**Product**

A salt water powered flatbed car, sold as a classroom kit. Pupils wet the cell, connect it and watch the car drive off.

**Who needs it**

A wholesaler of school science kits. It orders 20,000 a year and reopens the price every autumn, so later savings must not depend on changing the lesson.

**Goals**

- Crosses a smooth, level classroom floor at 0.15 m/s or more with 20 g on board.
- Runs for 15 minutes on one wetting.
- Uses one cell that reads about 1.1 V while the car runs, as the worksheets say.
- The circuit is in plain view. Pupils stop the car by hand, without tools.
- Pupils renew the used-up part of the cell without tools.

**Limits**

- Ready to run, it fits a storage tray measuring 220 x 200 x 75 mm inside.
- Mass ready to run: at most 150 g.
- Works cost: at most US$2.50 a kit.

**Handling and surroundings**

- A hand leans on the middle of the deck with 50 N.
- A fingertip pushes one wheel hub sideways with 20 N while the car is held by its deck.
- Neither may leave lasting damage.
- Salt water of up to 20% strength drips on the car.

**Building it**

- Pupils finish the car at their desks with small hand tools and glue.
- Anything hot or soldered, or that needs a jig, is done at the works.

**The maker**

- A small workshop for teaching kits that cuts thin sheet and moulds small plastic parts.
- Its moulding press takes parts up to 60 mm across.
- There is money for at most six new moulds.

## Design

**What a wet cell has to move**

I budget 120 g for the car, so with its load it weighs 140 g, or 1.37 N. Steel axles in plain wooden holes rub at about 0.3: 0.3 × 1.37 N × 1 mm = 0.41 mN m for a 2 mm axle. Rolling at 2% of the weight on a 41 mm wheel adds 0.02 × 1.37 N × 20.5 mm = 0.56 mN m. The driven axle therefore needs about 1 mN m.

The handling loads are far larger. The 50 N hand puts 12.5 N on each wheel, and the 20 N fingertip tries to slide an axle through the frame.

**One cell at 1.1 V**

An aluminium strip in salt water stays well below 1 V under load, so it would take two cells in series. Magnesium against an air cathode gives 1.5 V open and about 1.1 V running, so one cell is enough.

The two electrodes are 12 mm wide and overlap by 43.5 mm, which is 5.2 cm². The motor draws 56 mA, or 11 mA/cm². Fifteen minutes uses about 6 mg of the 0.53 g magnesium strip, so drying out limits a run, not metal.

A 0.25 mm nonwoven separator is folded round the magnesium. A felt wrap holds the stack together and stores the brine. Each electrode sticks out at its own end for a crocodile clip. The spent strip is drawn out at the front.

**Motor and two gear stages**

I buy a flat RF-300 motor, which starts from 0.4 V. At 1.1 V it gives 0.25 mN m at 770 rpm. Driving the axle directly, that is a quarter of what is needed.

One gear pair is limited by the floor. A 70-tooth gear at module 0.5 clears it by 2.4 mm and gives 0.25 × 5 × 0.9 = 1.1 mN m, with almost nothing to spare.

Two stages, 46/14 and 38/16, make 7.8 to 1. At 90% a stage the axle gets 0.25 × 7.8 × 0.81 = 1.6 mN m. Speed is 770 / 7.8 = 99 rpm, or 0.21 m/s.

At standstill the cell sags. Its 7 ohm and the motor's 8.6 ohm let 95 mA flow, which gives about 3.4 mN m to start with.

**A frame cut from sheet**

A moulded chassis is too big for a 60 mm press, so the frame is cut from sheet by laser. It takes about 72 cm³ of material. In acrylic that weighs 86 g, in plywood about 50 g. The extra 36 g is more than the 30 g between my budget and the limit. I choose 2 mm plywood.

The deck is 190 x 150 mm. Two rails stand on edge beneath it, with 75 mm between them. Their tabs pass through the deck. Two cross plates set the rails apart with their shoulders and pass through them with tenons.

The rails could stand further out, which would shorten the axle ends. At 50 mm from the middle, though, only 16 mm would remain beside the wheel, and the motor with its insulated tags is 17.3 mm deep. At 38.5 mm there are 27.5 mm. The motor hangs outside the near rail and the gears run inside it. A 10 x 18 mm opening in the deck shows the motor from above, under a clear self-adhesive pane.

**Gears that run in plywood**

Bushes would add four pieces a car, 80,000 a year. The torque budget already allows for wood, so the cost aim settles it: both axles run in plain 2.2 mm holes.

The gears must live with that play. Backlash is 0.12 mm, so the teeth jam once the centres are 0.12 / (2 × tan 20°) = 0.16 mm under their nominal distance. The wheel teeth are 1.15 modules high above the pitch circle, which keeps them engaged when the centres open. The car's weight pushes the rear axle toward the countershaft, so I set those centres 0.1 mm wide.

The countershaft is pressed into both rails and stands still. The cluster gear turns on it. All three gears are moulded in acetal.

**Axles, wheels and collars**

The axles are hard-drawn stainless wire, 2 mm thick, with a yield of 950 MPa. The middle of the tread band lies 35.25 mm from the middle of the rail, so the leaning hand causes 12.5 N × 35.25 mm / 0.785 mm³ = 560 MPa. A 3 mm wire would see 166 MPa, but it adds about 13 g over the three shafts and half as much axle friction again.

Clips in grooves would weaken thin wire. Instead, moulded HDPE sleeves are pushed on outside the rails with 0.4 mm of play at each side. The same sleeve locates the cluster gear, so one mould serves six places. One polypropylene wheel serves all four corners. With three gears that makes five moulds.

Only the axle gear sits on a knurl. It is pressed on at the works.

**Leads**

The circuit is one loop through two leads and two clips. Taking a clip off stops the car, and swapping the clips reverses it. The red lead loops outside the near rear wheel; the black one hangs along the deck's edge.

**Putting it together**

1. The works varnishes the plywood except on its glue faces, solders the leads, presses the gear on its axle and glues up the cell. The stainless clips need an acid flux, which is washed off.
2. Pupils screw the motor to its rail and press on the pinion. They add the countershaft with its gear and two sleeves, the geared axle and the cross plates, then the far rail.
3. The deck is glued on with its opening over the motor, and with two screws and nuts through the front plate. The pane is stuck over the opening.
4. The front axle, sleeves and wheels follow. A slip of 0.4 mm card sets each sleeve's gap.

Holes in the cluster gear let a driver reach the rear motor screw later, if it is short enough for the 75 mm between the rails. To change the motor, its 8.3 mm pinion must first be drawn off, because the seat is only 6.1 mm.

**Check against the brief**

- **Tray:** met. The car is 190 mm long, about 179 mm wide over the red lead and 66 mm high over the clips, against 220 x 200 x 75 mm.
- **Mass:** met on the 120 g budget, against 150 g. The pieces weigh about 111 g. Varnish on 0.07 m² of plywood, at about 50 g/m², adds 4 g, which leaves 5 g for leads and brine.
- **Speed with 20 g:** 0.21 m/s by calculation; to be tested.
- **15 minutes a wetting:** to be tested.
- **One cell at 1.1 V:** to be tested under load.
- **Visible circuit:** for the buyer to judge. Cell, clips and most of the leads are in view. The motor hangs under the deck, largely behind the near rear wheel, so the deck has an opening above it. From straight above, it shows 16 x 7 mm of the motor's 24 x 12 mm and part of the tubes on its tags; the leads join them under the deck. A wider opening would take too much wood from beside the rail's slot, so if that isn't enough, the motor has to move.
- **Stopping by hand:** met, by taking a clip off.
- **Renewal by hand:** to be tested, as the new strip has to slide into a wet separator under the felt's squeeze.
- **50 N on the middle of the deck:** met, at 560 of 950 MPa in the axles, for a palm that spans the 63 mm wide window. The wheels give about 5 mm, and the second gear pair comes nearly out of mesh meanwhile. The same push over one axle doubles the stress to 1,120 MPa and bends the wire. Ask the buyer whether hands land there; if so, the axles need 3 mm wire, at 332 MPa.
- **20 N on a hub:** to be tested. I estimate that a sleeve holds 60 N new and 25 N once relaxed. The rail sees 20 N × 29 mm / 26.7 mm³ = 22 MPa, counting 40 mm of its length. The cross plate's mortise takes 10.2 mm of that, which makes 29 MPa unless the glued tenon helps; that share has to be worked out. At the front, the deck's notch weakens the sheet. A 9 mm opening in the cross plate would leave 29 mm there, at 30 MPa, the lower end of plywood's strength. The plate is therefore closed: 38 mm of sheet see 30 × 29 / 38 = 23 MPa. The opening over the motor leaves a strip 4.9 mm wide beside 12.1 mm of the rail's slot. If the slot's wall alone kept the rail upright, it would take 20 N × 30 mm / 2 mm = 300 N over 35 mm, or 8.6 N/mm, and the strip would see 8.6 × 12.1² / 8 / 8.0 mm³ = 20 MPa.
- **Salt water:** to be tested. The plastics stand it and the wood glue is water-resistant. Bare plywood would soak and plated steel would rust, so the plywood has waterproof varnish except on its glue faces, and the shafts, screws, nuts and clips are stainless. All are grade 304, which strong brine can pit, so grade 316 has to be tried. The motor is unsealed and has to be kept from drips. The deck reaches 75 - 57 = 18 mm past the tubes on its tags, and the pane covers both the opening and the empty screw hole above it. The red lead dips 2 mm below its tag and the black one 7 mm, so brine drips off them first. The glue joints and shaft holes have to be tried again with varnished wood.
- **Desk assembly:** to be tested with pupils, above all the push fits and the geared axle, which has to be centred by eye before its sleeves go on. About 0.7 mm off, its gear can touch the cluster gear's large wheel once both have drifted. A 43 mm card strip at each end would centre it, but isn't in the kit yet.
- **Moulds and press:** met, with five of six moulds and no moulded part over 41 of 60 mm.
- **US$2.50:** not costed. Plain wooden bearings, repeated parts and flat-cut sheet serve it; the varnish, the pane and the stainless screws, nuts and clips add cost. A priced parts list must come before release, with savings for later autumns that leave the lesson alone.

Still open: the cell only lies on the deck and needs a holder, the red lead can snag and needs a guide, and by my estimate the worst mix of tolerances uses up all the room that both gear pairs have before they jam, so the holes must be placed closer than 0.12 mm or the backlash raised.

To the buyer: the car shouldn't be released until its glue joints and shaft holes have been tried with varnished wood.

design.py (build123d, millimetres) builds the pieces and their assembly, and ends with product, the parts list, where each made piece names the folder of its shop programs. Its other words: bodies: what moves as one, the first standing still; joins: how the copies of a body hold; joints: a tree, each at 0 in the pose drawn; holds_by: the pair that keeps a setting, or hand, or load; couples: gears, screws, belts and cables; rolls: how it runs on the floor; cables: drawn only; order: each copy with the way it comes from, and how far; show: about six seconds of the product at work; along: threaded on before the wire is fixed; in_place: wound, tied or threaded where it sits; yearly: how many are made in a year; spec: the ratings, loads, sizes and flows of such a product; drives: what moves each axis; tools: tool points with their payload; tolerances: datums, sizes and fits that matter, by piece.

FILE: design.py
"""Salt water flatbed car: x across, y along (the front is -y), z up."""

from math import acos, atan2, cos, degrees, hypot, pi, radians, sin, tan

from build123d import *


WHEEL_D, WHEEL_W = 41, 18
AXLE_Z = WHEEL_D / 2

# Deck
PLY = 2
DECK_L, DECK_W, DECK_R = 190, 150, 15
DECK_TOP = AXLE_Z + 33
DECK_UNDER = DECK_TOP - PLY
WINDOW_W, WINDOW_R = 63, 5
WINDOW_FRONT, WINDOW_REAR = -52, 44
NOTCH_W, NOTCH_L = 10, 30
TAB_L, TAB_H, TAB_R, TAB_Y = 35, 2.3, 2, 59.5  # the tabs pass right through the deck, and their round ends lead them in
SLOT_PLAY = 0.2  # filled with water-resistant PVA glue
SCREW_X, SCREW_Y = 47, 60  # the rear pair of holes stays empty
VIEW_X, VIEW_W, VIEW_R = -49.5, 10, 2  # opening that shows the motor
VIEW_FRONT, VIEW_REAR = 36, 54
PANE_W, PANE_T = 15, 0.25  # keeps drips off the motor; it also covers the empty screw hole above it
PANE_FRONT, PANE_REAR = 33.5, 63

# Pan head screws ISO 7045, nuts ISO 4032
DECK_SCREW_D, DECK_SCREW_HOLE = 1.6, 1.8
MOTOR_SCREW_D, MOTOR_SCREW_HOLE = 2, 2.2
DECK_SCREW_L, MOTOR_SCREW_L = 6, 4
NUT_AF, NUT_H = 3.2, 1.3

# Cross plates: their shoulders set the rails apart, and their tenons pass through the rails and key them to the deck
PLATE_W = 25
PLATE_L, TENON_W, TENON_R = 108, 10, 3

# Axles: of one length and centred under the deck, 170 over the wheels
ROD_D, ROD_CHAMFER = 2, 0.3
FRONT_Y, REAR_Y = -66, 64
AXLE_L = 165
COUNTERSHAFT_L = 82
WHEEL_BORE, SLEEVE_BORE = ROD_D - 0.06, ROD_D - 0.1  # pushed on to the plain wire
KNURL_D, KNURL_L = ROD_D + 0.1, 4  # one straight knurl, under the axle gear; drawn as a band over its crests
KNURL_RAMP = 0.3
AXLE_HOLE = ROD_D + 0.2
RUNNING_BORE = ROD_D + 0.06
LEAD_IN = 0.3
SLEEVE_D, SLEEVE_L, SLEEVE_EDGE = 5, 3, 0.5
SLEEVE_GAP = 0.4  # each sleeve is pushed home on a slip of card this thick, which is then drawn out

# Wheel, from its open inner edge (z = 0) to its face
TREAD_R = WHEEL_D / 2
BAND_FROM, BAND_TO = 4.5, 9
BAND_RIBS, BAND_RIB_W, BAND_RIB_H = 90, 0.9, 0.4
LUGS, LUG_ROOT_W, LUG_TIP_W = 18, 3.8, 2.4
LUG_SIDE, LUG_FOOT_R = 17, 15.4
LUG_BEVEL_W, LUG_BEVEL_L, LUG_FOOT_L = 1.2, 3, 0.8
FLUTE_W, FLUTE_DEPTH = 3, 0.3
SIDEWALL, SHOULDER_R = 15.6, 3
RIM_R, FACE_T = 13.2, 1.8
BEAD_W, BEAD_H, BEAD_LEAN = 1.6, 0.8, 0.2
TYRE_WALL = 1.4
SPOKES, SPOKE_W = 6, 2.8
FRONT_SPOKE, REAR_SPOKE = 39, 20
SPOKE_FROM, SPOKE_TO, SPOKE_CORNER = 5.6, 11.3, 0.7
STUD_HOLE, STUD_CIRCLE = 1.4, 8
HEX_OUT, HEX_IN, HEX_DEPTH = 4.2, 2.6, 0.6
HUB_D, HUB_END, HUB_FLOOR = 5, 4, 2.5
HUB_GRIP, HUB_MOUTH, HUB_LEAD = 5, 2.6, 0.6  # the bore grips at its far end; a wider mouth and a cone lead the axle in
WEB_T, WEB_END = 1, 7
DRAFT = 1

# Gears: 46/14 x 38/16 = 7.8 to 1
MODULE, PRESSURE_ANGLE, BACKLASH = 0.5, 20, 0.12
PINION_ADDENDUM, WHEEL_ADDENDUM, DEDENDUM = 1, 1.15, 1.5  # in modules; deep teeth bear the play of plywood bearings
PINION_SHIFT, ROOT_FILLET = 0.3, 0.15
MOTOR_TEETH, CLUSTER_WHEEL_TEETH = 14, 46
CLUSTER_PINION_TEETH, AXLE_TEETH = 16, 38
GEAR_W, PINION_W = 2, 4.5
CLUSTER_L = GEAR_W + PINION_W
GEAR_HUB_D, GEAR_HUB_L, HUB_FILLET = 5, 3, 0.5
AXLE_GEAR_BORE = ROD_D + 0.02  # slides along the wire and grips on the knurl
PINION_BORE = ROD_D - 0.02
CRUSH_RIBS, CRUSH_RIB_D, CRUSH_BORE = 3, 0.6, ROD_D - 0.2  # the pinion's grip on the smooth motor shaft
DRIVER_HOLES, DRIVER_HOLE_D = 4, 3.4  # a 3 mm driver reaches the rear motor screw through the cluster gear
AXLE_LIFT = (AXLE_HOLE - ROD_D) / 2  # the car's weight takes up the axle's play toward the countershaft
BOSS_PLAY = 0.1  # of the motor's boss in its seat
FIRST_RATIO = CLUSTER_WHEEL_TEETH / MOTOR_TEETH
SECOND_RATIO = AXLE_TEETH / CLUSTER_PINION_TEETH
FIRST_CENTRES = MODULE * ((MOTOR_TEETH + CLUSTER_WHEEL_TEETH) / 2 + PINION_SHIFT) + BOSS_PLAY / 2
SECOND_CENTRES = MODULE * ((CLUSTER_PINION_TEETH + AXLE_TEETH) / 2 + PINION_SHIFT) + AXLE_LIFT
COUNTER_LEAN = 7.5  # the countershaft stands this far behind the plumb line over the rear axle
COUNTER_Y = REAR_Y + SECOND_CENTRES * sin(radians(COUNTER_LEAN))
MOTOR_Z = AXLE_Z + SECOND_CENTRES * cos(radians(COUNTER_LEAN))
MOTOR_Y = COUNTER_Y - FIRST_CENTRES

# Rails, in the car's y and z
RAIL_X = 38.5
RAIL_IN, RAIL_OUT = RAIL_X - PLY / 2, RAIL_X + PLY / 2
RAIL_FRONT, RAIL_REAR = -82, 85.5
RAIL_BOTTOM, RELIEF_Z, NOSE_Z = AXLE_Z - 6, AXLE_Z, AXLE_Z + 21
RELIEF_FRONT, RELIEF_REAR = -52, 41
NOSE_R, CHIN_R, TAIL_R, LOBE_R, RELIEF_R = 4.5, 6, 10, 4, 1.5
LONG_SLOT_REAR, LONG_SLOT_H, LONG_SLOT_R = 27, 9, 3
LONG_SLOT_FRONT = -35
SPARE_SEAT_D = 9  # the far rail's motor seat stays empty
COUNTER_HOLE = ROD_D - 0.1  # the countershaft is pressed in and stands still

# Seats on the shafts, in the car's x
AXLE_SLEEVE_X = RAIL_OUT + SLEEVE_GAP + SLEEVE_L / 2
CLUSTER_X = -RAIL_IN + SLEEVE_L + SLEEVE_GAP / 2
SPACER_X = -RAIL_IN + SLEEVE_L / 2
COLLAR_X = CLUSTER_X + CLUSTER_L + SLEEVE_GAP / 2 + SLEEVE_L / 2
AXLE_GEAR_X, AXLE_GEAR_L = CLUSTER_X + GEAR_W + (PINION_W - GEAR_W) / 2, GEAR_W + GEAR_HUB_L
KNURL_X = AXLE_GEAR_X + AXLE_GEAR_L / 2

# Motor: RF-300 can, 24.4 x 12.3, two M2 holes 17 apart
MOTOR_D, MOTOR_L, MOTOR_CAP = 24.4, 12.3, 2.5
MOTOR_BOSS_D, MOTOR_BOSS_H, MOTOR_SHAFT_L = 6, 1.2, 8
MOTOR_SEAT_D = MOTOR_BOSS_D + BOSS_PLAY  # centres the motor in the near rail
MOTOR_PITCH, MOTOR_THREAD_L = 17, 3
MOTOR_WALL, MOTOR_END, MOTOR_EDGE = 0.6, 1, 0.9
MAGNET_BORE, MAGNET_FROM, MAGNET_TO, AIR_GAP = 18, 3.2, 8.6, 0.3
POLES, CORE_L, CORE_HUB_D, POLE_W, SHOE_T = 3, 3, 5, 2, 1
COIL_R, COIL_SIZE = 4.9, (4, 5.6, 5)
COMMUTATOR_D, COMMUTATOR_L, VARISTOR_D, DISC_T = 3.1, 2.6, 7, 0.5
BRUSH_T, BRUSH_W = 0.2, 1.2
UNIT_PLAY = 0.03  # between the moving parts of a bought unit
TAG_R, TAG_L, TAG_W, TAG_T = 10, 2.5, 2, 0.4
RED_TAG_ANGLE, BLACK_TAG_ANGLE = 205, 175  # from +y toward +z
SHRINK_L, SHRINK_NECK, SHRINK_WALL = 5, 1.5, 0.3  # heat-shrink tube over each tag and its lead

# Cell: cathode, separator and wrap are glued into one pouch, and the anode is pushed into it from the front
CELL_X, CELL_W = -56.5, 12
ANODE_L, ANODE_T, ANODE_Y = 50, 0.5, -2
CATHODE_L, CATHODE_T, CATHODE_Y = 52, 2, 5.5
CUT_CORNER = 0.5
SEPARATOR_T, SEPARATOR_SLIT = 0.25, 1  # folded round both edges of the anode; its ends nearly meet underneath
SEPARATOR_MARGIN = 2  # it runs on this far past the cathode's front end and the anode's rear end
SEPARATOR_FRONT = CATHODE_Y - CATHODE_L / 2 - SEPARATOR_MARGIN
SEPARATOR_REAR = ANODE_Y + ANODE_L / 2 + SEPARATOR_MARGIN
SEPARATOR_L, SEPARATOR_Y = SEPARATOR_REAR - SEPARATOR_FRONT, (SEPARATOR_FRONT + SEPARATOR_REAR) / 2
SEPARATOR_W = CELL_W + ANODE_T + 2 * SEPARATOR_T
WRAP_L, WRAP_T, WRAP_Y = 30, 1, 7.5
WRAP_R = WRAP_T
WRAP_LAP, GLUE_LINE = 10, 0.1  # the lap is shut with hot-melt glue
WRAP_SQUEEZE = 0.2  # the wrap is this much lower inside than the stack
STACK_H = ANODE_T + 2 * SEPARATOR_T + CATHODE_T
STACK_Z = DECK_TOP + 2 * WRAP_T + GLUE_LINE
ANODE_Z = STACK_Z + SEPARATOR_T
CATHODE_Z = ANODE_Z + ANODE_T + SEPARATOR_T

# Crocodile clips: the pin lies along y, the jaws point to +x and shut on z = 0
JAW_L, JAW_TAIL, JAW_T = 17.5, 13, 0.3
JAW_W, JAW_TIP_W = 4.6, 3.4
JAW_TIP_H, JAW_PIN_H, JAW_TAIL_H, JAW_FOLD = 1.8, 3.4, 1.6, 0.6
JAW_TEETH, TOOTH_PITCH, TOOTH_H, JAW_RELIEF = 6, 1.5, 0.5, 1.1
EAR_D, CLIP_PIN_D, EYELET_D = 4.6, 1.6, 3
GRIP_FROM, GRIP_L, GRIP_W, GRIP_END_W, GRIP_TAPER = 3.5, 12.5, 6.8, 5.6, 4
GRIP_FRONT, GRIP_REAR = (1, 5.2), (2.8, 6.1)  # inner and outer face
GRIP_EDGE = 0.3
CLIP_OPENS = 20  # from shut until the grips meet: 6 mm between the tips
RED_TIP, RED_HEADING = (-59.4, 27), -86
BLACK_TIP, BLACK_HEADING = (-53.8, -23.5), 61.5

# Leads
LEAD_D, LEAD_Z = 0.8, 4.3
RED_LOOP = [(-68, 64, 60), (-77, 64, 55), (-84, 66, 50), (-90, 61, 44), (-93, 51, 42), (-89, 44, 38), (-79, 38, 34), (-66, 39, 28)]
BLACK_LOOP = [(-73, -54, 56), (-78, -50, 55), (-82, -42, 52), (-81, -29, 46), (-76, -16, 42), (-69, -1, 37), (-61, 18, 31), (-58, 32, 28), (-59, 34, 32), (-61, 38, 35)]

ON_FLOOR = (Align.CENTER, Align.CENTER, Align.MIN)
HANGING = (Align.CENTER, Align.CENTER, Align.MAX)


def make_deck():
    with BuildPart() as deck:
        with BuildSketch():
            RectangleRounded(DECK_W, DECK_L, DECK_R)
            with Locations((0, (WINDOW_FRONT + WINDOW_REAR) / 2)):
                RectangleRounded(WINDOW_W, WINDOW_REAR - WINDOW_FRONT, WINDOW_R, mode=Mode.SUBTRACT)
            with Locations((0, WINDOW_FRONT)):
                Rectangle(NOTCH_W, 2 * NOTCH_L, mode=Mode.SUBTRACT)
            with GridLocations(2 * RAIL_X, 2 * TAB_Y, 2, 2):
                Rectangle(PLY + SLOT_PLAY, TAB_L + SLOT_PLAY, mode=Mode.SUBTRACT)
            with Locations((VIEW_X, (VIEW_FRONT + VIEW_REAR) / 2)):
                RectangleRounded(VIEW_W, VIEW_REAR - VIEW_FRONT, VIEW_R, mode=Mode.SUBTRACT)
            with GridLocations(2 * SCREW_X, 2 * SCREW_Y, 2, 2):
                Circle(DECK_SCREW_HOLE / 2, mode=Mode.SUBTRACT)
        extrude(amount=PLY)
    return deck.part


def make_pane():
    with BuildPart() as pane:
        with BuildSketch():
            RectangleRounded(PANE_W, PANE_REAR - PANE_FRONT, VIEW_R)
        extrude(amount=PANE_T)
    return pane.part


def side_rail(seat_d):
    """Drawn flat: its x is the car's y, its y the height over the floor."""
    outer, inner, tab_top = TAB_Y + TAB_L / 2, TAB_Y - TAB_L / 2, DECK_UNDER + TAB_H
    corners = [
        (RAIL_FRONT, RAIL_BOTTOM, CHIN_R), (RELIEF_FRONT, RAIL_BOTTOM, LOBE_R), (RELIEF_FRONT, RELIEF_Z, RELIEF_R),
        (RELIEF_REAR, RELIEF_Z, RELIEF_R), (RELIEF_REAR, RAIL_BOTTOM, LOBE_R), (RAIL_REAR, RAIL_BOTTOM, TAIL_R),
        (RAIL_REAR, DECK_UNDER, NOSE_R),
        (outer, DECK_UNDER, 0), (outer, tab_top, TAB_R), (inner, tab_top, TAB_R), (inner, DECK_UNDER, 0),
        (-inner, DECK_UNDER, 0), (-inner, tab_top, TAB_R), (-outer, tab_top, TAB_R), (-outer, NOSE_Z, 0),
        (RAIL_FRONT, NOSE_Z, NOSE_R),
    ]
    with BuildPart() as rail:
        with BuildSketch() as side:
            Polygon(*[corner[:2] for corner in corners], align=None)
            for y, z, radius in corners:
                if radius:
                    fillet(side.vertices().sort_by_distance((y, z, 0))[0], radius)
            with Locations(((LONG_SLOT_FRONT + LONG_SLOT_REAR) / 2, MOTOR_Z)):
                RectangleRounded(LONG_SLOT_REAR - LONG_SLOT_FRONT, LONG_SLOT_H, LONG_SLOT_R, mode=Mode.SUBTRACT)
            with Locations((-SCREW_Y, DECK_UNDER), (SCREW_Y, DECK_UNDER)):  # mortises for the cross plates
                Rectangle(TENON_W + SLOT_PLAY, PLY + SLOT_PLAY, align=(Align.CENTER, Align.MAX), mode=Mode.SUBTRACT)
            with Locations((FRONT_Y, AXLE_Z), (REAR_Y, AXLE_Z)):
                Circle(AXLE_HOLE / 2, mode=Mode.SUBTRACT)
            with Locations((COUNTER_Y, MOTOR_Z)):
                Circle(COUNTER_HOLE / 2, mode=Mode.SUBTRACT)
            with Locations((MOTOR_Y, MOTOR_Z)):  # seat of an RF-300 motor
                Circle(seat_d / 2, mode=Mode.SUBTRACT)
                with GridLocations(MOTOR_PITCH, 0, 2, 1):
                    Circle(MOTOR_SCREW_HOLE / 2, mode=Mode.SUBTRACT)
        extrude(amount=PLY)
    return rail.part


def make_rail():
    return side_rail(SPARE_SEAT_D)


def make_motor_rail():
    return side_rail(MOTOR_SEAT_D)


def make_cross_plate():
    with BuildPart() as plate:
        with BuildSketch():
            Rectangle(2 * RAIL_IN, PLATE_W)
            RectangleRounded(PLATE_L, TENON_W, TENON_R)
            with GridLocations(2 * SCREW_X, 0, 2, 1):
                Circle(DECK_SCREW_HOLE / 2, mode=Mode.SUBTRACT)
        extrude(amount=PLY)
    return plate.part


def rod(length):
    with BuildPart() as wire:
        Cylinder(ROD_D / 2, length)
        chamfer(wire.edges().filter_by(GeomType.CIRCLE), ROD_CHAMFER)
    return wire.part


def make_axle():
    return rod(AXLE_L)


def knurl_profile():
    """The knurl's outline in r and z, where the axle's z is the car's x."""
    start, end = KNURL_X - KNURL_L / 2, KNURL_X + KNURL_L / 2
    return [(ROD_D / 2, start - KNURL_RAMP), (KNURL_D / 2, start), (KNURL_D / 2, end), (ROD_D / 2, end + KNURL_RAMP)]


def make_drive_axle():
    wire = rod(AXLE_L)
    with BuildPart() as axle:
        add(wire)
        with BuildSketch(Plane.XZ):
            Polygon(*knurl_profile(), align=None)
        revolve(axis=Axis.Z)
    return axle.part


def make_countershaft():
    return rod(COUNTERSHAFT_L)


def circles(part, d):
    return part.edges().filter_by(GeomType.CIRCLE).filter_by(lambda edge: abs(edge.radius - d / 2) < 1e-4)


def make_sleeve():
    with BuildPart() as sleeve:
        Cylinder(SLEEVE_D / 2, SLEEVE_L)
        fillet(sleeve.edges().filter_by(GeomType.CIRCLE), SLEEVE_EDGE)
        Hole(SLEEVE_BORE / 2)
        chamfer(circles(sleeve, SLEEVE_BORE), LEAD_IN)
    return sleeve.part


def make_wheel():
    slope = tan(radians(DRAFT))
    band_r = TREAD_R - BAND_RIB_H
    edge_r = band_r - BAND_TO * slope
    groove_r = band_r - BAND_RIB_H
    inside_r = groove_r - TYRE_WALL
    under_face, under_wall = WHEEL_W - FACE_T, SIDEWALL - TYRE_WALL
    shoulder = (groove_r - (SIDEWALL - BAND_TO) * 2 * slope, SIDEWALL)
    haunch = (inside_r - under_wall * slope, under_wall)
    lug_l = LUG_SIDE - LUG_BEVEL_L - BAND_TO
    hub_root = HUB_D / 2 + (under_face - HUB_END) * slope

    with BuildPart() as lug:  # runs from the band over the shoulder on to the sidewall
        with BuildSketch(Plane.XZ):
            Polygon((inside_r + TYRE_WALL / 2, BAND_TO), (TREAD_R, BAND_TO), (TREAD_R - lug_l * 2 * slope, BAND_TO + lug_l),
                    (TREAD_R - LUG_BEVEL_W, LUG_SIDE), (LUG_FOOT_R + LUG_FOOT_L, LUG_SIDE), (LUG_FOOT_R, SIDEWALL - TYRE_WALL / 3),
                    (inside_r, under_wall - TYRE_WALL / 3), align=None)
        revolve(axis=Axis.Z)
        with BuildSketch(Plane.YZ):
            Polygon((-LUG_ROOT_W / 2, BAND_TO), (LUG_ROOT_W / 2, BAND_TO), (LUG_TIP_W / 2, LUG_SIDE), (-LUG_TIP_W / 2, LUG_SIDE), align=None)
        extrude(amount=WHEEL_D, mode=Mode.INTERSECT)

    with BuildPart() as rib:  # one of the fine ribs round the middle of the tread
        with BuildSketch(Plane.XY.offset(BAND_TO)):
            with Locations((TREAD_R, 0)):
                Rectangle(2 * BAND_RIB_H, BAND_RIB_W, align=(Align.MAX, Align.CENTER))
        extrude(amount=BAND_FROM - BAND_TO, taper=DRAFT)

    with BuildPart() as flute:  # parts the shallow blocks of the inner edge
        with BuildSketch():
            with Locations((edge_r - FLUTE_DEPTH, 0)):
                Rectangle(FLUTE_W, FLUTE_W, align=(Align.MIN, Align.CENTER))
        extrude(amount=BAND_FROM - FLUTE_DEPTH, taper=DRAFT)

    with BuildPart() as web:  # ties the hub to a spoke
        with BuildSketch(Plane.XY.offset(under_face)):
            Rectangle(RIM_R, WEB_T, align=(Align.MIN, Align.CENTER))
        extrude(amount=HUB_END - under_face, taper=DRAFT / 2)
        with BuildSketch(Plane.XZ):
            Polygon((HUB_D / 3, WEB_END), (HUB_D / 2, WEB_END), (RIM_R - WEB_T, under_wall), (RIM_R, under_wall),
                    (RIM_R, under_face), (HUB_D / 3, under_face), align=None)
        extrude(amount=WEB_T, both=True, mode=Mode.INTERSECT)

    with BuildSketch() as windows:
        Circle(SPOKE_TO)
        RegularPolygon(SPOKE_FROM, SPOKES, major_radius=False, mode=Mode.SUBTRACT)
        with PolarLocations(0, SPOKES):
            Rectangle(RIM_R, SPOKE_W, align=(Align.MIN, Align.CENTER), mode=Mode.SUBTRACT)
        fillet(windows.vertices(), SPOKE_CORNER)

    with BuildPart() as wheel:
        with BuildSketch(Plane.XZ) as section:
            Polygon((inside_r, 0), (edge_r, 0), (band_r, BAND_TO), (groove_r, BAND_TO), shoulder,
                    (RIM_R + BEAD_W, SIDEWALL), (RIM_R + BEAD_W - BEAD_LEAN, SIDEWALL + BEAD_H), (RIM_R + BEAD_LEAN, SIDEWALL + BEAD_H),
                    (RIM_R, WHEEL_W), (0, WHEEL_W), (0, HUB_END), (HUB_D / 2, HUB_END), (hub_root, under_face),
                    (RIM_R - TYRE_WALL, under_face), (RIM_R - TYRE_WALL / 2, under_wall), haunch, align=None)
            fillet(section.vertices().sort_by_distance((*shoulder, 0))[0], SHOULDER_R)
            fillet(section.vertices().sort_by_distance((*haunch, 0))[0], SHOULDER_R - TYRE_WALL / 2)
            for corner in ((hub_root, under_face), (RIM_R - TYRE_WALL, under_face)):
                fillet(section.vertices().sort_by_distance((*corner, 0))[0], HUB_FILLET)
        revolve(axis=Axis.Z)
        with PolarLocations(0, LUGS):
            add(lug.part)
            add(flute.part, mode=Mode.SUBTRACT)
        with PolarLocations(0, BAND_RIBS):
            add(rib.part)
        with PolarLocations(0, SPOKES):
            add(web.part)
        with BuildSketch(Plane.XY.offset(WHEEL_W)):
            add(windows.sketch)
            with PolarLocations(STUD_CIRCLE / 2, SPOKES, start_angle=180 / SPOKES):
                Circle(STUD_HOLE / 2)
        extrude(amount=-FACE_T, taper=3 * DRAFT, mode=Mode.SUBTRACT)
        with BuildSketch(Plane.XY.offset(WHEEL_W)):
            RegularPolygon(HEX_OUT / 2, SPOKES, major_radius=False)
            RegularPolygon(HEX_IN / 2, SPOKES, major_radius=False, mode=Mode.SUBTRACT)
        extrude(amount=-HEX_DEPTH, mode=Mode.SUBTRACT)
        with BuildSketch(Plane.XZ):
            floor = WHEEL_W - HUB_FLOOR
            throat = floor - HUB_GRIP - HUB_LEAD
            Polygon((0, HUB_END), (HUB_MOUTH / 2, HUB_END), (HUB_MOUTH / 2 - (throat - HUB_END) * slope, throat),
                    (WHEEL_BORE / 2, floor - HUB_GRIP), (WHEEL_BORE / 2, floor), (0, floor), align=None)
        revolve(axis=Axis.Z, mode=Mode.SUBTRACT)
    return wheel.part


def gear_outline(teeth, addendum, shift=0):
    """Involute teeth, the first one on +x; each gear of a pair gives half of the backlash."""
    pressure = radians(PRESSURE_ANGLE)
    pitch_r = MODULE * teeth / 2
    base_r, root_r, tip_r = pitch_r * cos(pressure), pitch_r + MODULE * (shift - DEDENDUM), pitch_r + MODULE * (shift + addendum)
    thickness = MODULE * (pi / 2 + 2 * shift * tan(pressure)) - BACKLASH / 2

    def flank(r):
        roll = acos(min(base_r / r, 1))
        angle = thickness / (2 * pitch_r) + (tan(pressure) - pressure) - (tan(roll) - roll)
        return r * cos(angle), r * sin(angle)

    start_r = root_r - ROOT_FILLET
    left = [flank(start_r + (tip_r - start_r) * k / 7) for k in range(8)]
    right = [(x, -y) for x, y in left]
    with BuildSketch() as tooth:
        with BuildLine():
            Spline(*right)
            ThreePointArc(right[-1], (tip_r, 0), left[-1])
            Spline(*left)
            Line(left[0], right[0])
        make_face()
    with BuildSketch() as outline:
        Circle(root_r)
        with PolarLocations(0, teeth):
            add(tooth.sketch)
        fillet(outline.vertices().filter_by(lambda corner: abs(hypot(corner.X, corner.Y) - root_r) < 1e-4), ROOT_FILLET)
    return outline.sketch


def make_motor_pinion():
    teeth, mouth_r = gear_outline(MOTOR_TEETH, PINION_ADDENDUM, PINION_SHIFT), PINION_BORE / 2 + LEAD_IN
    with BuildPart() as pinion:
        extrude(teeth, PINION_W, dir=(0, 0, 1))
        with BuildSketch():
            Circle(PINION_BORE / 2)
            with PolarLocations((CRUSH_BORE + CRUSH_RIB_D) / 2, CRUSH_RIBS):
                Circle(CRUSH_RIB_D / 2, mode=Mode.SUBTRACT)
        extrude(amount=PINION_W, mode=Mode.SUBTRACT)
        with Locations(Plane.XY, Plane.YX.offset(-PINION_W)):  # lead-ins
            Cone(mouth_r, 0, mouth_r, align=ON_FLOOR, mode=Mode.SUBTRACT)
    return pinion.part


def make_cluster_gear():
    wheel_teeth = gear_outline(CLUSTER_WHEEL_TEETH, WHEEL_ADDENDUM)
    pinion_teeth = gear_outline(CLUSTER_PINION_TEETH, PINION_ADDENDUM, PINION_SHIFT)
    with BuildPart() as gear:
        extrude(wheel_teeth, GEAR_W, dir=(0, 0, 1))
        extrude(pinion_teeth, CLUSTER_L, dir=(0, 0, 1))
        Cylinder(RUNNING_BORE / 2, CLUSTER_L, align=ON_FLOOR, mode=Mode.SUBTRACT)
        chamfer(circles(gear, RUNNING_BORE), LEAD_IN)
        with PolarLocations(FIRST_CENTRES - MOTOR_PITCH / 2, DRIVER_HOLES, start_angle=180 / DRIVER_HOLES):
            Cylinder(DRIVER_HOLE_D / 2, GEAR_W, align=ON_FLOOR, mode=Mode.SUBTRACT)
    return gear.part


def make_axle_gear():
    teeth = gear_outline(AXLE_TEETH, WHEEL_ADDENDUM)
    with BuildPart() as gear:
        extrude(teeth, GEAR_W, dir=(0, 0, 1))
        with BuildSketch(Plane.XY.offset(GEAR_W)):
            Circle(GEAR_HUB_D / 2)
        extrude(amount=GEAR_HUB_L, taper=DRAFT)
        fillet(circles(gear, GEAR_HUB_D), HUB_FILLET)
        Cylinder(AXLE_GEAR_BORE / 2, AXLE_GEAR_L, align=ON_FLOOR, mode=Mode.SUBTRACT)
        chamfer(circles(gear, AXLE_GEAR_BORE), LEAD_IN)
    return gear.part


def make_motor_case():
    """The face seats on z = 0, the shaft points to +z."""
    inside_r, clear_r, cap = MOTOR_D / 2 - MOTOR_WALL, MOTOR_PITCH / 2 - 0.75 * MOTOR_SCREW_D, MOTOR_END - MOTOR_L
    with BuildPart() as case:
        Cylinder(MOTOR_D / 2, MOTOR_L - MOTOR_CAP, align=HANGING)
        fillet(case.edges().sort_by(Axis.Z)[-1], MOTOR_EDGE)
        Cylinder(MOTOR_D / 2 - MOTOR_WALL / 2, MOTOR_L, align=HANGING)  # end cap
        with BuildSketch(Plane.XZ):  # the room within can, ring magnet and cap
            Polygon((0, -MOTOR_END), (clear_r, -MOTOR_END), (clear_r, -MAGNET_FROM), (MAGNET_BORE / 2, -MAGNET_FROM),
                    (MAGNET_BORE / 2, -MAGNET_TO), (inside_r, -MAGNET_TO), (inside_r, cap), (0, cap), align=None)
        revolve(axis=Axis.Z, mode=Mode.SUBTRACT)
        with Locations((0, 0, cap)):  # leaf brushes
            with PolarLocations((COMMUTATOR_D + BRUSH_T) / 2 + UNIT_PLAY, 2):
                Box(BRUSH_T, inside_r, BRUSH_W, align=(Align.CENTER, Align.MIN, Align.MIN))
        Cylinder(MOTOR_BOSS_D / 2, MOTOR_BOSS_H, align=ON_FLOOR)  # front bush
        with Locations((0, 0, -MOTOR_L)):
            Cylinder(MOTOR_BOSS_D / 2, MOTOR_BOSS_H, align=HANGING)  # rear bush
            Cylinder(ROD_D / 2 + UNIT_PLAY, MOTOR_L + MOTOR_BOSS_H, align=ON_FLOOR, mode=Mode.SUBTRACT)
            for angle in (RED_TAG_ANGLE, BLACK_TAG_ANGLE):
                with PolarLocations(TAG_R, 1, start_angle=angle):
                    Box(TAG_T, TAG_W, TAG_L, align=HANGING)
        with GridLocations(MOTOR_PITCH, 0, 2, 1):
            Cylinder(MOTOR_SCREW_D / 2, MOTOR_THREAD_L, align=HANGING, mode=Mode.SUBTRACT)
    return case.part


def make_motor_rotor():
    pole_r, middle = MAGNET_BORE / 2 - AIR_GAP, -(MAGNET_FROM + MAGNET_TO) / 2
    with BuildPart() as rotor:
        with Locations((0, 0, MOTOR_SHAFT_L)):
            Cylinder(ROD_D / 2, MOTOR_SHAFT_L + MOTOR_L - AIR_GAP, align=HANGING)
        chamfer(rotor.edges().sort_by(Axis.Z)[-1], ROD_CHAMFER)
        with BuildSketch(Plane.XY.offset(middle)):  # laminated core
            Circle(pole_r)
            Circle(pole_r - SHOE_T, mode=Mode.SUBTRACT)
            with PolarLocations(pole_r, POLES, start_angle=180 / POLES):
                Rectangle(4 * SHOE_T, POLE_W, mode=Mode.SUBTRACT)
            Circle(CORE_HUB_D / 2)
            with PolarLocations(0, POLES):
                Rectangle(pole_r - SHOE_T / 2, POLE_W, align=(Align.MIN, Align.CENTER))
        extrude(amount=CORE_L / 2, both=True)
        with Locations((0, 0, middle)):  # windings
            with PolarLocations(COIL_R, POLES):
                Box(*COIL_SIZE)
        with Locations((0, 0, -MAGNET_TO)):  # varistor ring and commutator
            Cylinder(VARISTOR_D / 2, DISC_T, align=HANGING)
            Cylinder(COMMUTATOR_D / 2, COMMUTATOR_L, align=HANGING)
        with Locations((0, 0, -MOTOR_END - 2 * UNIT_PLAY)):  # thrust washer
            Cylinder(ROD_D, DISC_T, align=HANGING)
    return rotor.part


def make_lead_relief():
    """As shrunk: it stands on the motor's cap, flat round the tag and round on the lead."""
    with BuildPart() as tube:
        with BuildSketch():
            RectangleRounded(TAG_T + 2 * SHRINK_WALL, TAG_W + 2 * SHRINK_WALL, SHRINK_WALL)
        extrude(amount=-TAG_L)
        with BuildSketch(Plane.XY.offset(-TAG_L)):
            RectangleRounded(TAG_T + 2 * SHRINK_WALL, TAG_W + 2 * SHRINK_WALL, SHRINK_WALL)
        with BuildSketch(Plane.XY.offset(-TAG_L - SHRINK_NECK)):
            Circle(LEAD_D / 2 + SHRINK_WALL)
        loft()
        extrude(tube.faces().sort_by(Axis.Z)[0], amount=SHRINK_L - TAG_L - SHRINK_NECK)
        Box(TAG_T, TAG_W, TAG_L, align=HANGING, mode=Mode.SUBTRACT)
        with Locations((0, 0, -TAG_L)):
            Cylinder(LEAD_D / 2, SHRINK_L - TAG_L, align=HANGING, mode=Mode.SUBTRACT)
    return tube.part


def pan_screw(d, length):
    head_h = 0.8 * d
    with BuildPart() as screw:
        Cylinder(d, head_h, align=ON_FLOOR)
        fillet(screw.edges().sort_by(Axis.Z)[-1], head_h / 2)
        Cylinder(d / 2, length, align=HANGING)
        chamfer(screw.edges().sort_by(Axis.Z)[0], d / 8)
        with BuildSketch(Plane.XY.offset(head_h)):  # cross recess
            Rectangle(d, d / 4)
            Rectangle(d / 4, d)
        extrude(amount=-d / 2, mode=Mode.SUBTRACT)
    return screw.part


def make_motor_screw():
    return pan_screw(MOTOR_SCREW_D, MOTOR_SCREW_L)


def make_deck_screw():
    return pan_screw(DECK_SCREW_D, DECK_SCREW_L)


def make_deck_nut():
    with BuildPart() as nut:
        with BuildSketch():
            RegularPolygon(NUT_AF / 2, 6, major_radius=False)
            Circle(DECK_SCREW_D / 2, mode=Mode.SUBTRACT)
        extrude(amount=NUT_H)
    return nut.part


def make_anode():
    with BuildPart() as strip:
        Box(CELL_W, ANODE_L, ANODE_T, align=ON_FLOOR)
    return strip.part


def make_cathode():
    with BuildPart() as electrode:
        with BuildSketch():
            RectangleRounded(CELL_W, CATHODE_L, CUT_CORNER)
        extrude(amount=CATHODE_T)
    return electrode.part


def make_separator():
    """A flat sleeve round the anode, which lies on z = 0."""
    with BuildPart() as sleeve:
        with BuildSketch(Plane.XZ):
            with Locations((0, ANODE_T / 2)):
                SlotCenterToCenter(CELL_W, ANODE_T + 2 * SEPARATOR_T)
                SlotCenterToCenter(CELL_W, ANODE_T, mode=Mode.SUBTRACT)
            Rectangle(SEPARATOR_SLIT, SEPARATOR_T, align=(Align.CENTER, Align.MAX), mode=Mode.SUBTRACT)
        extrude(amount=SEPARATOR_L / 2, both=True)
    return sleeve.part


def wrap_path():
    """The middle of the felt, in x and z, from its inner end."""
    side, top, inner = (SEPARATOR_W + WRAP_T) / 2, STACK_H - WRAP_SQUEEZE + WRAP_T / 2, -WRAP_T / 2
    outer = inner - WRAP_T - GLUE_LINE
    return [(-WRAP_LAP / 2, inner), (side, inner), (side, top), (-side, top), (-side, outer), (WRAP_LAP / 2, outer)]


def make_wrap():
    """One turn of felt, pulled tight round the stack, which lies on z = 0; the ends are lapped and glued underneath."""
    with BuildPart() as wrap:
        with BuildSketch(Plane.XZ):
            with BuildLine():
                FilletPolyline(*wrap_path(), radius=WRAP_R + WRAP_T / 2)
            trace(line_width=WRAP_T)
        extrude(amount=WRAP_L / 2, both=True)
    return wrap.part


def make_lap_glue():
    with BuildPart() as film:
        Box(WRAP_LAP, WRAP_L, GLUE_LINE, align=ON_FLOOR)
    return film.part


def jaw_back(x):
    return JAW_PIN_H + (JAW_TIP_H - JAW_PIN_H) * x / JAW_L


def jaw(width):
    """The upper half of a clip: a folded channel with teeth, ears and a tail."""
    teeth = []
    for k in range(JAW_TEETH):
        back = k * TOOTH_PITCH
        rise = min(back / 5, JAW_RELIEF)
        teeth += [(JAW_L - back, rise), (JAW_L - back - TOOTH_PITCH / 2, rise + TOOTH_H)]
    tail = [(EAR_D, JAW_RELIEF + TOOTH_H), (0, 0), (-GRIP_FROM, GRIP_FRONT[0] + 1), (-JAW_TAIL, jaw_back(-JAW_TAIL) - JAW_TAIL_H), (-JAW_TAIL, jaw_back(-JAW_TAIL))]
    narrows = (JAW_W - JAW_TIP_W) / 2

    def plan(w):
        return [(-JAW_TAIL - 1, -w / 2), (EAR_D / 2, -w / 2), (JAW_L, narrows - w / 2), (JAW_L, w / 2 - narrows), (EAR_D / 2, w / 2), (-JAW_TAIL - 1, w / 2)]

    with BuildPart() as channel:
        with BuildSketch(Plane.XY.offset(-EAR_D)):
            Polygon(*plan(width - 2 * JAW_T), align=None)
        extrude(amount=3 * EAR_D)
        with BuildSketch(Plane.XZ):
            Polygon((-JAW_L, -EAR_D), (JAW_L - JAW_T, -EAR_D), (JAW_L - JAW_T, JAW_TIP_H - JAW_T), (-JAW_L, jaw_back(-JAW_L) - JAW_T), align=None)
        extrude(amount=width, both=True, mode=Mode.INTERSECT)
    with BuildPart() as half:
        with BuildSketch(Plane.XZ):
            Polygon(*reversed([(JAW_L, JAW_TIP_H), *teeth, *tail]), align=None)
            Circle(EAR_D / 2)
        extrude(amount=width, both=True)
        with BuildSketch(Plane.XY.offset(-EAR_D)):
            Polygon(*plan(width), align=None)
        extrude(amount=3 * EAR_D, mode=Mode.INTERSECT)
        folds = half.edges().filter_by(lambda edge: edge.length > JAW_W and all(abs(end.Z - jaw_back(end.X)) < 1e-4 for end in edge.vertices()))
        fillet(folds, JAW_FOLD)
        add(channel.part, mode=Mode.SUBTRACT)
    return half.part


def make_clip_lower_jaw():
    upper = jaw(JAW_W)
    with BuildPart() as half:
        add(upper, rotation=(180, 0, 0))
        with BuildSketch(Plane.XZ):  # eyelet that serves as the pin
            Circle(CLIP_PIN_D / 2)
        extrude(amount=JAW_W / 2, both=True)
        for face in (Plane.XZ.offset(JAW_W / 2), Plane.ZX.offset(JAW_W / 2)):
            with BuildSketch(face):
                Circle(EYELET_D / 2)
                Circle(CLIP_PIN_D / 2 - 0.2, mode=Mode.SUBTRACT)
            extrude(amount=JAW_T)
        with BuildSketch(Plane.XZ):  # coil of the spring
            Circle(EYELET_D / 2)
        extrude(amount=JAW_W / 4, both=True)
    return half.part


def make_clip_upper_jaw():
    upper = jaw(JAW_W - 2 * JAW_T - 0.1)
    with BuildPart() as half:
        add(upper)
        with BuildSketch(Plane.XZ):
            Circle(CLIP_PIN_D / 2 + UNIT_PLAY)
        extrude(amount=JAW_W, both=True, mode=Mode.SUBTRACT)
    return half.part


def make_clip_grip():
    """Pushed over the tail of a jaw; the lead leaves by its end."""
    front, rear = -GRIP_FROM, -GRIP_FROM - GRIP_L
    with BuildPart() as grip:
        with BuildSketch(Plane.XZ):
            Polygon((rear, GRIP_REAR[0]), (front, GRIP_FRONT[0]), (front, GRIP_FRONT[1]), (rear, GRIP_REAR[1]), align=None)
        extrude(amount=GRIP_W, both=True)
        with BuildSketch():
            Polygon((rear, -GRIP_END_W / 2), (rear + GRIP_TAPER, -GRIP_W / 2), (front, -GRIP_W / 2),
                    (front, GRIP_W / 2), (rear + GRIP_TAPER, GRIP_W / 2), (rear, GRIP_END_W / 2), align=None)
        extrude(amount=2 * GRIP_W, mode=Mode.INTERSECT)
        fillet(grip.edges().filter_by(lambda edge: abs(edge.center().X - rear - GRIP_TAPER) > 1e-4), GRIP_EDGE)
        with BuildSketch(Plane.XZ):
            Polygon((-JAW_TAIL, jaw_back(-JAW_TAIL) - JAW_TAIL_H), (front, GRIP_FRONT[0] + 1), (front, jaw_back(front)), (-JAW_TAIL, jaw_back(-JAW_TAIL)), align=None)
        extrude(amount=JAW_W / 2, both=True, mode=Mode.SUBTRACT)
        with BuildSketch(Plane.YZ.offset(rear)):
            with Locations((0, LEAD_Z)):
                Circle(LEAD_D / 2 + 0.15)
        extrude(amount=GRIP_L - JAW_TAIL + GRIP_FROM + 0.5, mode=Mode.SUBTRACT)
    return grip.part


def across(x, y, z, turn=0, way=1):
    """A place on a shaft: the piece's z points along way * x, its x along the car's y turned by turn."""
    return Location(Plane((x, y, z), x_dir=(0, cos(radians(turn)), sin(radians(turn))), z_dir=(way, 0, 0)))


def clip_places(tip, heading, under, thickness):
    """The lower half rests on its grip and reaches under the electrode; the upper one shuts on top of it.
    Gives both places, and the angle that is left to open."""
    reach, drop = JAW_L + GRIP_FROM, GRIP_FRONT[1]
    pitch = acos((under - DECK_TOP) / hypot(drop, reach)) - atan2(reach, drop)
    lower = Pos(*tip, under) * Rot(Z=heading) * Rot(Y=degrees(pitch)) * Pos(-JAW_L, 0, 0)
    opening = pi / 2 - acos(thickness / JAW_L - sin(pitch)) + pitch
    return lower, lower * Rot(Y=-degrees(opening)), round(CLIP_OPENS - degrees(opening), 1)


def point(place, x=0, y=0, z=0):
    return list((place * Pos(x, y, z)).position)


def way(place, x=0, y=0, z=0):
    return list((place * Pos(x, y, z)).position - place.position)


def lead(body, clip, height, loop, tag):
    """Soldered to the tail of a jaw, out through its grip, along the loop, in through a relief, and soldered to a tag of the motor."""
    in_grip = [point(clip, x, 0, height) for x in (-JAW_TAIL, -GRIP_FROM - GRIP_L)]
    in_relief = [point(tag, z=-depth) for depth in (SHRINK_L, TAG_L)]
    run = [in_grip[-1], *loop, in_relief[0]]
    free = [["chassis", list(at), list(Vector(after) - Vector(before))] for before, at, after in zip(run, run[1:], run[2:])]
    return [[body, at, way(clip, -1)] for at in in_grip] + free + [["chassis", at, way(tag, z=1)] for at in in_relief]

CLUSTER_MESH = 270 - COUNTER_LEAN  # a tooth of the cluster's pinion points at the rear axle
MOTOR_MESH = (180 - CLUSTER_MESH) * FIRST_RATIO + 180 / MOTOR_TEETH
MOTOR_PLACE = across(-RAIL_OUT, MOTOR_Y, MOTOR_Z)
RED_TAG, BLACK_TAG = (MOTOR_PLACE * Rot(Z=angle) * Pos(TAG_R, 0, -MOTOR_L) for angle in (RED_TAG_ANGLE, BLACK_TAG_ANGLE))
RED_LOWER, RED_UPPER, RED_OPENS = clip_places(RED_TIP, RED_HEADING, CATHODE_Z, CATHODE_T)
BLACK_LOWER, BLACK_UPPER, BLACK_OPENS = clip_places(BLACK_TIP, BLACK_HEADING, ANODE_Z, ANODE_T)

if __name__ == "__main__":
    plate, wheel, sleeve, grip = make_cross_plate(), make_wheel(), make_sleeve(), make_clip_grip()
    lower_jaw, upper_jaw, relief = make_clip_lower_jaw(), make_clip_upper_jaw(), make_lead_relief()
    motor_screw, deck_screw, nut = make_motor_screw(), make_deck_screw(), make_deck_nut()
    axles = ((FRONT_Y, FRONT_SPOKE), (REAR_Y, REAR_SPOKE))
    sides = (-1, 1)
    assembly = Compound(children=[
        Location((0, 0, DECK_UNDER)) * make_deck(),  # Deck-1
        Location((VIEW_X, (PANE_FRONT + PANE_REAR) / 2, DECK_TOP)) * make_pane(),  # Pane-1
        across(-RAIL_OUT, 0, 0) * make_motor_rail(),  # Motor rail-1
        across(RAIL_IN, 0, 0) * make_rail(),  # Rail-1
        Location((0, -SCREW_Y, DECK_UNDER - PLY)) * plate,  # Cross plate-1
        Location((0, SCREW_Y, DECK_UNDER - PLY)) * plate,  # Cross plate-2
        *[Location((side * SCREW_X, -SCREW_Y, DECK_TOP)) * deck_screw for side in sides],  # Deck screw
        *[Location((side * SCREW_X, -SCREW_Y, DECK_UNDER - PLY - NUT_H)) * nut for side in sides],  # Deck nut
        across(0, FRONT_Y, AXLE_Z) * make_axle(),  # Axle-1
        across(0, REAR_Y, AXLE_Z) * make_drive_axle(),  # Drive axle-1
        *[across(side * (AXLE_L / 2 + HUB_FLOOR - WHEEL_W), y, AXLE_Z, turn, side) * wheel for y, turn in axles for side in sides],  # Wheel
        *[across(side * AXLE_SLEEVE_X, y, AXLE_Z) * sleeve for y in (FRONT_Y, REAR_Y) for side in sides],  # Sleeve
        across(SPACER_X, COUNTER_Y, MOTOR_Z) * sleeve,  # Sleeve-5
        across(COLLAR_X, COUNTER_Y, MOTOR_Z) * sleeve,  # Sleeve-6
        across(0, COUNTER_Y, MOTOR_Z) * make_countershaft(),  # Countershaft-1
        across(CLUSTER_X, COUNTER_Y, MOTOR_Z, CLUSTER_MESH) * make_cluster_gear(),  # Cluster gear-1
        across(AXLE_GEAR_X, REAR_Y, AXLE_Z, CLUSTER_MESH + 180 + 180 / AXLE_TEETH) * make_axle_gear(),  # Axle gear-1
        across(-RAIL_OUT + MOTOR_SHAFT_L - PINION_W, MOTOR_Y, MOTOR_Z, MOTOR_MESH) * make_motor_pinion(),  # Motor pinion-1
        MOTOR_PLACE * make_motor_case(),  # Motor case-1
        MOTOR_PLACE * make_motor_rotor(),  # Motor rotor-1
        *[place * relief for place in (RED_TAG, BLACK_TAG)],  # Lead relief
        *[across(-RAIL_IN, MOTOR_Y + side * MOTOR_PITCH / 2, MOTOR_Z) * motor_screw for side in sides],  # Motor screw
        Location((CELL_X, ANODE_Y, ANODE_Z)) * make_anode(),  # Anode-1
        Location((CELL_X, SEPARATOR_Y, ANODE_Z)) * make_separator(),  # Separator-1
        Location((CELL_X, CATHODE_Y, CATHODE_Z)) * make_cathode(),  # Cathode-1
        Location((CELL_X, WRAP_Y, STACK_Z)) * make_wrap(),  # Wrap-1
        Location((CELL_X, WRAP_Y, DECK_TOP + WRAP_T)) * make_lap_glue(),  # Lap glue-1
        *[place * lower_jaw for place in (RED_LOWER, BLACK_LOWER)],  # Clip lower jaw
        *[place * upper_jaw for place in (RED_UPPER, BLACK_UPPER)],  # Clip upper jaw
        *[place * grip for place in (RED_LOWER * Rot(X=180), RED_UPPER)],  # Red grip
        *[place * grip for place in (BLACK_LOWER * Rot(X=180), BLACK_UPPER)],  # Black grip
    ])

MOTOR = "low-start brushed DC motor RF-300 with suppression varistor, 0.4 to 3 V, 3500 rpm at 3 V"
STALL_TORQUE = 0.0046  # N m at the rear axle
CLIP = "stainless steel crocodile clip 33.5 mm with insulated grips, 5 A"
WIRE_BANDS = [{"at": [ROD_D / 2, 0, side * RAIL_X], "size": [-0.02, 0.01]} for side in (-1, 1)]
HOLE_POSITION = 0.12
SHAFT_HOLE_BANDS = [{"at": [COUNTER_Y, MOTOR_Z, PLY / 2], "size": [-0.1, 0.04], "position": HOLE_POSITION},
                    {"at": [REAR_Y, AXLE_Z, PLY / 2], "size": [-0.07, 0.07], "position": HOLE_POSITION}]

product = {
    "name": "Salt water powered flatbed toy car",
    "yearly": 20000,
    "pieces": {
        # All plywood is coated with clear waterproof varnish, except on its glue faces
        "Deck": {"folder": "deck", "material": "plywood", "finish": "plywood"},
        "Pane": {"bought": "clear self-adhesive polyester pane, 29.5 x 15 x 0.25", "material": "PET", "finish": "clear", "grams": 0.15},
        "Rail": {"folder": "rail", "material": "plywood", "finish": "plywood"},
        "Motor rail": {"folder": "motor_rail", "material": "plywood", "finish": "plywood"},
        "Cross plate": {"folder": "cross_plate", "material": "plywood", "finish": "plywood"},
        # All shafts are hard-drawn wire with a yield of 950 MPa: 50 N on the deck put 560 MPa into the axles.
        "Axle": {"folder": "axle", "material": "stainless steel 304", "finish": "stainless steel"},
        "Drive axle": {"folder": "drive_axle", "material": "stainless steel 304", "finish": "stainless steel"},
        "Countershaft": {"folder": "countershaft", "material": "stainless steel 304", "finish": "stainless steel"},
        "Wheel": {"folder": "wheel", "material": "PP", "finish": "black plastic"},
        "Sleeve": {"folder": "sleeve", "material": "HDPE", "finish": "#e8781e plastic"},
        "Motor pinion": {"folder": "motor_pinion", "material": "acetal (POM)", "finish": "white plastic"},
        "Cluster gear": {"folder": "cluster_gear", "material": "acetal (POM)", "finish": "white plastic"},
        "Axle gear": {"folder": "axle_gear", "material": "acetal (POM)", "finish": "white plastic"},
        "Anode": {"bought": "magnesium AZ31B anode strip for a salt water cell, 50 x 12 x 0.5", "material": "magnesium AZ31B", "finish": "aluminium", "grams": 0.53},
        # The mesh runs the whole length of the carbon, and the red clip's teeth bite through to it
        "Cathode": {"bought": "air cathode for a salt water cell, 52 x 12 x 2, activated carbon with manganese dioxide catalyst on a nickel collector mesh",
                    "material": "catalysed carbon on nickel mesh", "finish": "black felt", "grams": 0.8},
        "Separator": {"folder": "separator", "material": "fabric", "finish": "#a4a6a4 fabric"},
        "Wrap": {"folder": "wrap", "material": "felt", "finish": "#8a8c88 felt"},
        "Lap glue": {"bought": "hot-melt adhesive, polyolefin resin", "material": "resin", "finish": "clear", "grams": 0.03},
        "Motor case": {"bought": MOTOR, "material": "steel", "finish": "zinc steel", "grams": 16.5, "threads": [
            {"male": False, "d": MOTOR_SCREW_D, "pitch": 0.4, "from": [side * MOTOR_PITCH / 2, 0, 0], "to": [side * MOTOR_PITCH / 2, 0, -MOTOR_THREAD_L]} for side in (-1, 1)]},
        "Motor rotor": {"bought": MOTOR, "material": "steel", "finish": "steel", "grams": 5.3},
        "Lead relief": {"bought": "heat-shrink tube 2.4 x 5, glue-lined, 3 to 1", "material": "LDPE", "finish": "black plastic", "grams": 0.01},  # cross-linked polyolefin
        "Motor screw": {"bought": "ISO7045 M2x4", "material": "stainless steel 304", "finish": "stainless steel", "grams": 0.23},  # with a pre-applied locking patch
        "Deck screw": {"bought": "ISO7045 M1.6x6", "material": "stainless steel 304", "finish": "stainless steel", "grams": 0.16},  # with a pre-applied locking patch
        "Deck nut": {"bought": "ISO4032 M1.6", "material": "stainless steel 304", "finish": "stainless steel", "grams": 0.07},
        "Clip lower jaw": {"bought": CLIP, "material": "stainless steel 304", "finish": "stainless steel", "grams": 0.75},
        "Clip upper jaw": {"bought": CLIP, "material": "stainless steel 304", "finish": "stainless steel", "grams": 0.5},
        "Red grip": {"bought": CLIP, "material": "PVC", "finish": "#e0202c plastic", "grams": 0.35},
        "Black grip": {"bought": CLIP, "material": "PVC", "finish": "black plastic", "grams": 0.35},
    },
    "bodies": {
        "chassis": ["Deck-1"],  # the cell and the lower halves of its clips only lie on the deck, and lift off
        "front wheels": ["Axle-1", "Wheel-1", "Wheel-2", "Sleeve-1", "Sleeve-2"],
        "rear wheels": ["Drive axle-1", "Wheel-3", "Wheel-4", "Sleeve-3", "Sleeve-4", "Axle gear-1"],
        "cluster": ["Cluster gear-1"],
        "rotor": ["Motor rotor-1", "Motor pinion-1"],
        "red jaw": ["Clip upper jaw-1", "Red grip-2"],
        "black jaw": ["Clip upper jaw-2", "Black grip-2"],
    },
    "joins": [
        *[[copy, "Axle-1", "press"] for copy in ("Wheel-1", "Wheel-2", "Sleeve-1", "Sleeve-2")],
        *[[copy, "Drive axle-1", "press"] for copy in ("Wheel-3", "Wheel-4", "Sleeve-3", "Sleeve-4", "Axle gear-1")],
        *[[copy, "Countershaft-1", "press"] for copy in ("Motor rail-1", "Rail-1", "Sleeve-5", "Sleeve-6")],
        ["Motor pinion-1", "Motor rotor-1", "press"],
        *[[copy, "Motor case-1", "press"] for copy in ("Lead relief-1", "Lead relief-2")],  # shrunk on with hot air
        *[[copy, "Deck-1", "glue"] for copy in ("Motor rail-1", "Rail-1", "Cross plate-2")],  # PVA in the slots, on the rails' top edges and on the rear plate's face
        *[[rail, plate, "glue"] for rail in ("Motor rail-1", "Rail-1") for plate in ("Cross plate-1", "Cross plate-2")],  # tenons and shoulders
        ["Cathode-1", "Separator-1", "glue"],  # a thin bead of hot-melt along each edge, so the cathode can't slide on to bare metal
        ["Wrap-1", "Separator-1", "glue"],  # hot-melt on the wrap's inner end shuts the separator's slit
        ["Lap glue-1", "Wrap-1", "glue"],  # keeps the wrap stretched round the stack
        ["Anode-1", "Separator-1", "press"],  # by the wrap's squeeze; it is drawn out to be renewed
        ["Wrap-1", "Deck-1", "rests"],
        ["Pane-1", "Deck-1", "glue"],  # by its own adhesive
    ],
    "joints": [
        {"name": "front axle", "type": "hinge", "on": "chassis", "moves": "front wheels", "at": [0, FRONT_Y, AXLE_Z], "axis": [1, 0, 0]},
        {"name": "rear axle", "type": "hinge", "on": "chassis", "moves": "rear wheels", "at": [0, REAR_Y, AXLE_Z], "axis": [1, 0, 0]},
        {"name": "cluster gear", "type": "hinge", "on": "chassis", "moves": "cluster", "at": [CLUSTER_X, COUNTER_Y, MOTOR_Z], "axis": [1, 0, 0]},
        {"name": "motor", "type": "hinge", "on": "chassis", "moves": "rotor", "at": point(MOTOR_PLACE), "axis": [1, 0, 0]},
        # Each clip's spring clamps its electrode between both jaws; taken off, the clip shuts fully
        {"name": "red clip", "type": "hinge", "on": "chassis", "moves": "red jaw", "at": point(RED_LOWER), "axis": way(RED_LOWER, y=-1),
         "range": [0, RED_OPENS], "holds_by": ["Clip upper jaw-1", "Cathode-1"]},
        {"name": "black clip", "type": "hinge", "on": "chassis", "moves": "black jaw", "at": point(BLACK_LOWER), "axis": way(BLACK_LOWER, y=-1),
         "range": [0, BLACK_OPENS], "holds_by": ["Clip upper jaw-2", "Anode-1"]},
    ],
    "couples": [
        {"follows": "cluster gear", "drive": "rear axle", "ratio": -SECOND_RATIO, "between": ["Cluster gear-1", "Axle gear-1"]},
        {"follows": "motor", "drive": "cluster gear", "ratio": -FIRST_RATIO, "between": ["Motor pinion-1", "Cluster gear-1"]},
    ],
    # At 1.1 V the motor gives 0.25 mN m at 770 rpm and 0.73 mN m stalled; each gear stage passes 90%.
    "drives": [{"joint": "rear axle", "by": ["Motor case-1", "Motor rotor-1"], "rated": 0.0016, "peak": STALL_TORQUE, "speed": 590}],
    "tools": [{"on": "Deck-1", "at": [0, (WINDOW_REAR + DECK_L / 2) / 2, DECK_TOP], "payload_kg": 0.02}],
    "rolls": {"along": [0, -1, 0], "driven_by": "rear axle",
              "wheels": [["front axle", "Wheel-1"], ["front axle", "Wheel-2"], ["rear axle", "Wheel-3"], ["rear axle", "Wheel-4"]]},
    # The only supply is the magnesium-air cell, 1.5 V open and 1.1 V under load. The motor takes 56 mA running, which is
    # 11 mA on each of the 5.2 cm2 where the electrodes overlap, and 130 mA stalled while the cell holds 1.1 V.
    # Cathode mesh (+), red clip, red lead, motor, black lead, black clip, anode (-). Taking a clip off stops the car.
    "cables": [
        {"d": LEAD_D, "finish": "#c8203c plastic", "through": lead("red jaw", RED_UPPER, LEAD_Z, RED_LOOP, RED_TAG)},
        {"d": LEAD_D, "finish": "black plastic", "through": lead("chassis", BLACK_LOWER, -LEAD_Z, BLACK_LOOP, BLACK_TAG)},
    ],
    "order": [
        {"put": ["Motor rail-1"]},
        {"group": "motor", "steps": [
            {"put": ["Motor case-1", "Motor rotor-1"]},
            {"put": ["Lead relief-1", "Lead relief-2"], "from": [-1, 0, 0], "travel": 10}]},  # slid along the leads once these are soldered
        {"put": ["@motor"], "from": [-1, 0, 0], "travel": 20},
        {"put": ["Motor screw-1", "Motor screw-2"], "from": [1, 0, 0], "travel": 15},
        {"put": ["Motor pinion-1"], "from": [1, 0, 0], "travel": 10},  # flush with the end of the shaft
        {"group": "countershaft", "steps": [
            {"put": ["Countershaft-1"]},
            {"put": ["Sleeve-5"], "from": [-1, 0, 0], "travel": 15},
            {"put": ["Cluster gear-1"], "from": [1, 0, 0], "travel": 85},
            {"put": ["Sleeve-6"], "from": [1, 0, 0], "travel": 75}]},
        {"put": ["@countershaft"], "from": [1, 0, 0], "travel": 20},  # until its first sleeve meets the rail
        {"group": "geared axle", "steps": [  # pressed at the works, in a jig whose floor stops the wire
            {"put": ["Drive axle-1"]},
            {"put": ["Axle gear-1"], "from": [-1, 0, 0], "travel": 65}]},
        {"put": ["@geared axle"], "from": [1, 0, 0], "travel": 130},
        {"put": ["Cross plate-1", "Cross plate-2"], "from": [1, 0, 0], "travel": 25},
        {"put": ["Rail-1"], "from": [1, 0, 0], "travel": 60},  # home on the plates' shoulders
        {"put": ["Deck-1"], "from": [0, 0, 1], "travel": 20},
        {"put": ["Deck screw-1", "Deck screw-2"], "from": [0, 0, 1], "travel": 15},
        {"put": ["Deck nut-1", "Deck nut-2"], "from": [0, 0, -1], "travel": 10},
        {"put": ["Pane-1"], "from": [0, 0, 1], "travel": 15},
        {"put": ["Axle-1"], "from": [1, 0, 0], "travel": 130},
        {"put": ["Sleeve-1", "Sleeve-3"], "from": [-1, 0, 0], "travel": 55},
        {"put": ["Sleeve-2", "Sleeve-4"], "from": [1, 0, 0], "travel": 55},
        {"put": ["Wheel-1", "Wheel-3"], "from": [-1, 0, 0], "travel": 30},
        {"put": ["Wheel-2", "Wheel-4"], "from": [1, 0, 0], "travel": 30},
        {"group": "cell", "steps": [
            {"put": ["Separator-1"]},
            {"put": ["Anode-1"], "from": [0, -1, 0], "travel": 50},
            {"put": ["Cathode-1"], "from": [0, 0, 1], "travel": 10},
            {"put": ["Wrap-1"], "in_place": "wound"},
            {"put": ["Lap glue-1"], "in_place": "poured"}]},
        {"put": ["@cell"], "from": [0, 0, 1], "travel": 20},
        {"put": ["Clip lower jaw-1", "Clip upper jaw-1", "Red grip-1", "Red grip-2"], "from": [0, 1, 0], "travel": 70},
        {"put": ["Clip lower jaw-2", "Clip upper jaw-2", "Black grip-1", "Black grip-2"], "from": [0, -1, 0], "travel": 75},
    ],
    "show": [
        {"move": {"red clip": RED_OPENS, "black clip": BLACK_OPENS}, "seconds": 0.6},
        {"move": {"red clip": 0, "black clip": 0}, "seconds": 0.6},
        {"move": {"rear axle": 1080}, "seconds": 4.8},
    ],
    # The sizes that keep the push fits tight and the gears in mesh
    "tolerances": {
        "Axle": {"features": WIRE_BANDS[:1]},
        "Countershaft": {"features": WIRE_BANDS[:1]},
        "Drive axle": {"features": [*WIRE_BANDS, {"at": [KNURL_D / 2, 0, KNURL_X], "size": [0, 0.04]}]},
        "Sleeve": {"features": [{"at": [SLEEVE_BORE / 2, 0, 0], "size": [-0.05, 0.02]}]},
        "Wheel": {"features": [{"at": [WHEEL_BORE / 2, 0, WHEEL_W - HUB_FLOOR - HUB_GRIP / 2], "size": [-0.05, 0.02]}]},
        "Axle gear": {"features": [{"at": [AXLE_GEAR_BORE / 2, 0, GEAR_W], "size": [-0.04, 0.03]}]},
        "Cluster gear": {"features": [{"at": [RUNNING_BORE / 2, 0, GEAR_W], "size": [-0.03, 0.04]}]},
        "Rail": {"features": SHAFT_HOLE_BANDS},
        "Motor rail": {"features": [*SHAFT_HOLE_BANDS, {"at": [MOTOR_Y, MOTOR_Z, PLY / 2], "size": [-0.08, 0.08], "position": HOLE_POSITION}]},
    },
    "spec": {"size": [190, 170, None], "grams": 120, "volts": 1.1, "run_hours": 0.25,
             "loads": [{"joint": "rear axle", "newton_metres": STALL_TORQUE},
                       {"on": "Wheel-3", "newtons": 20, "way": [1, 0, 0], "at": [-AXLE_L / 2 - HUB_FLOOR, REAR_Y, AXLE_Z]}]},  # a fingertip on a hub
}
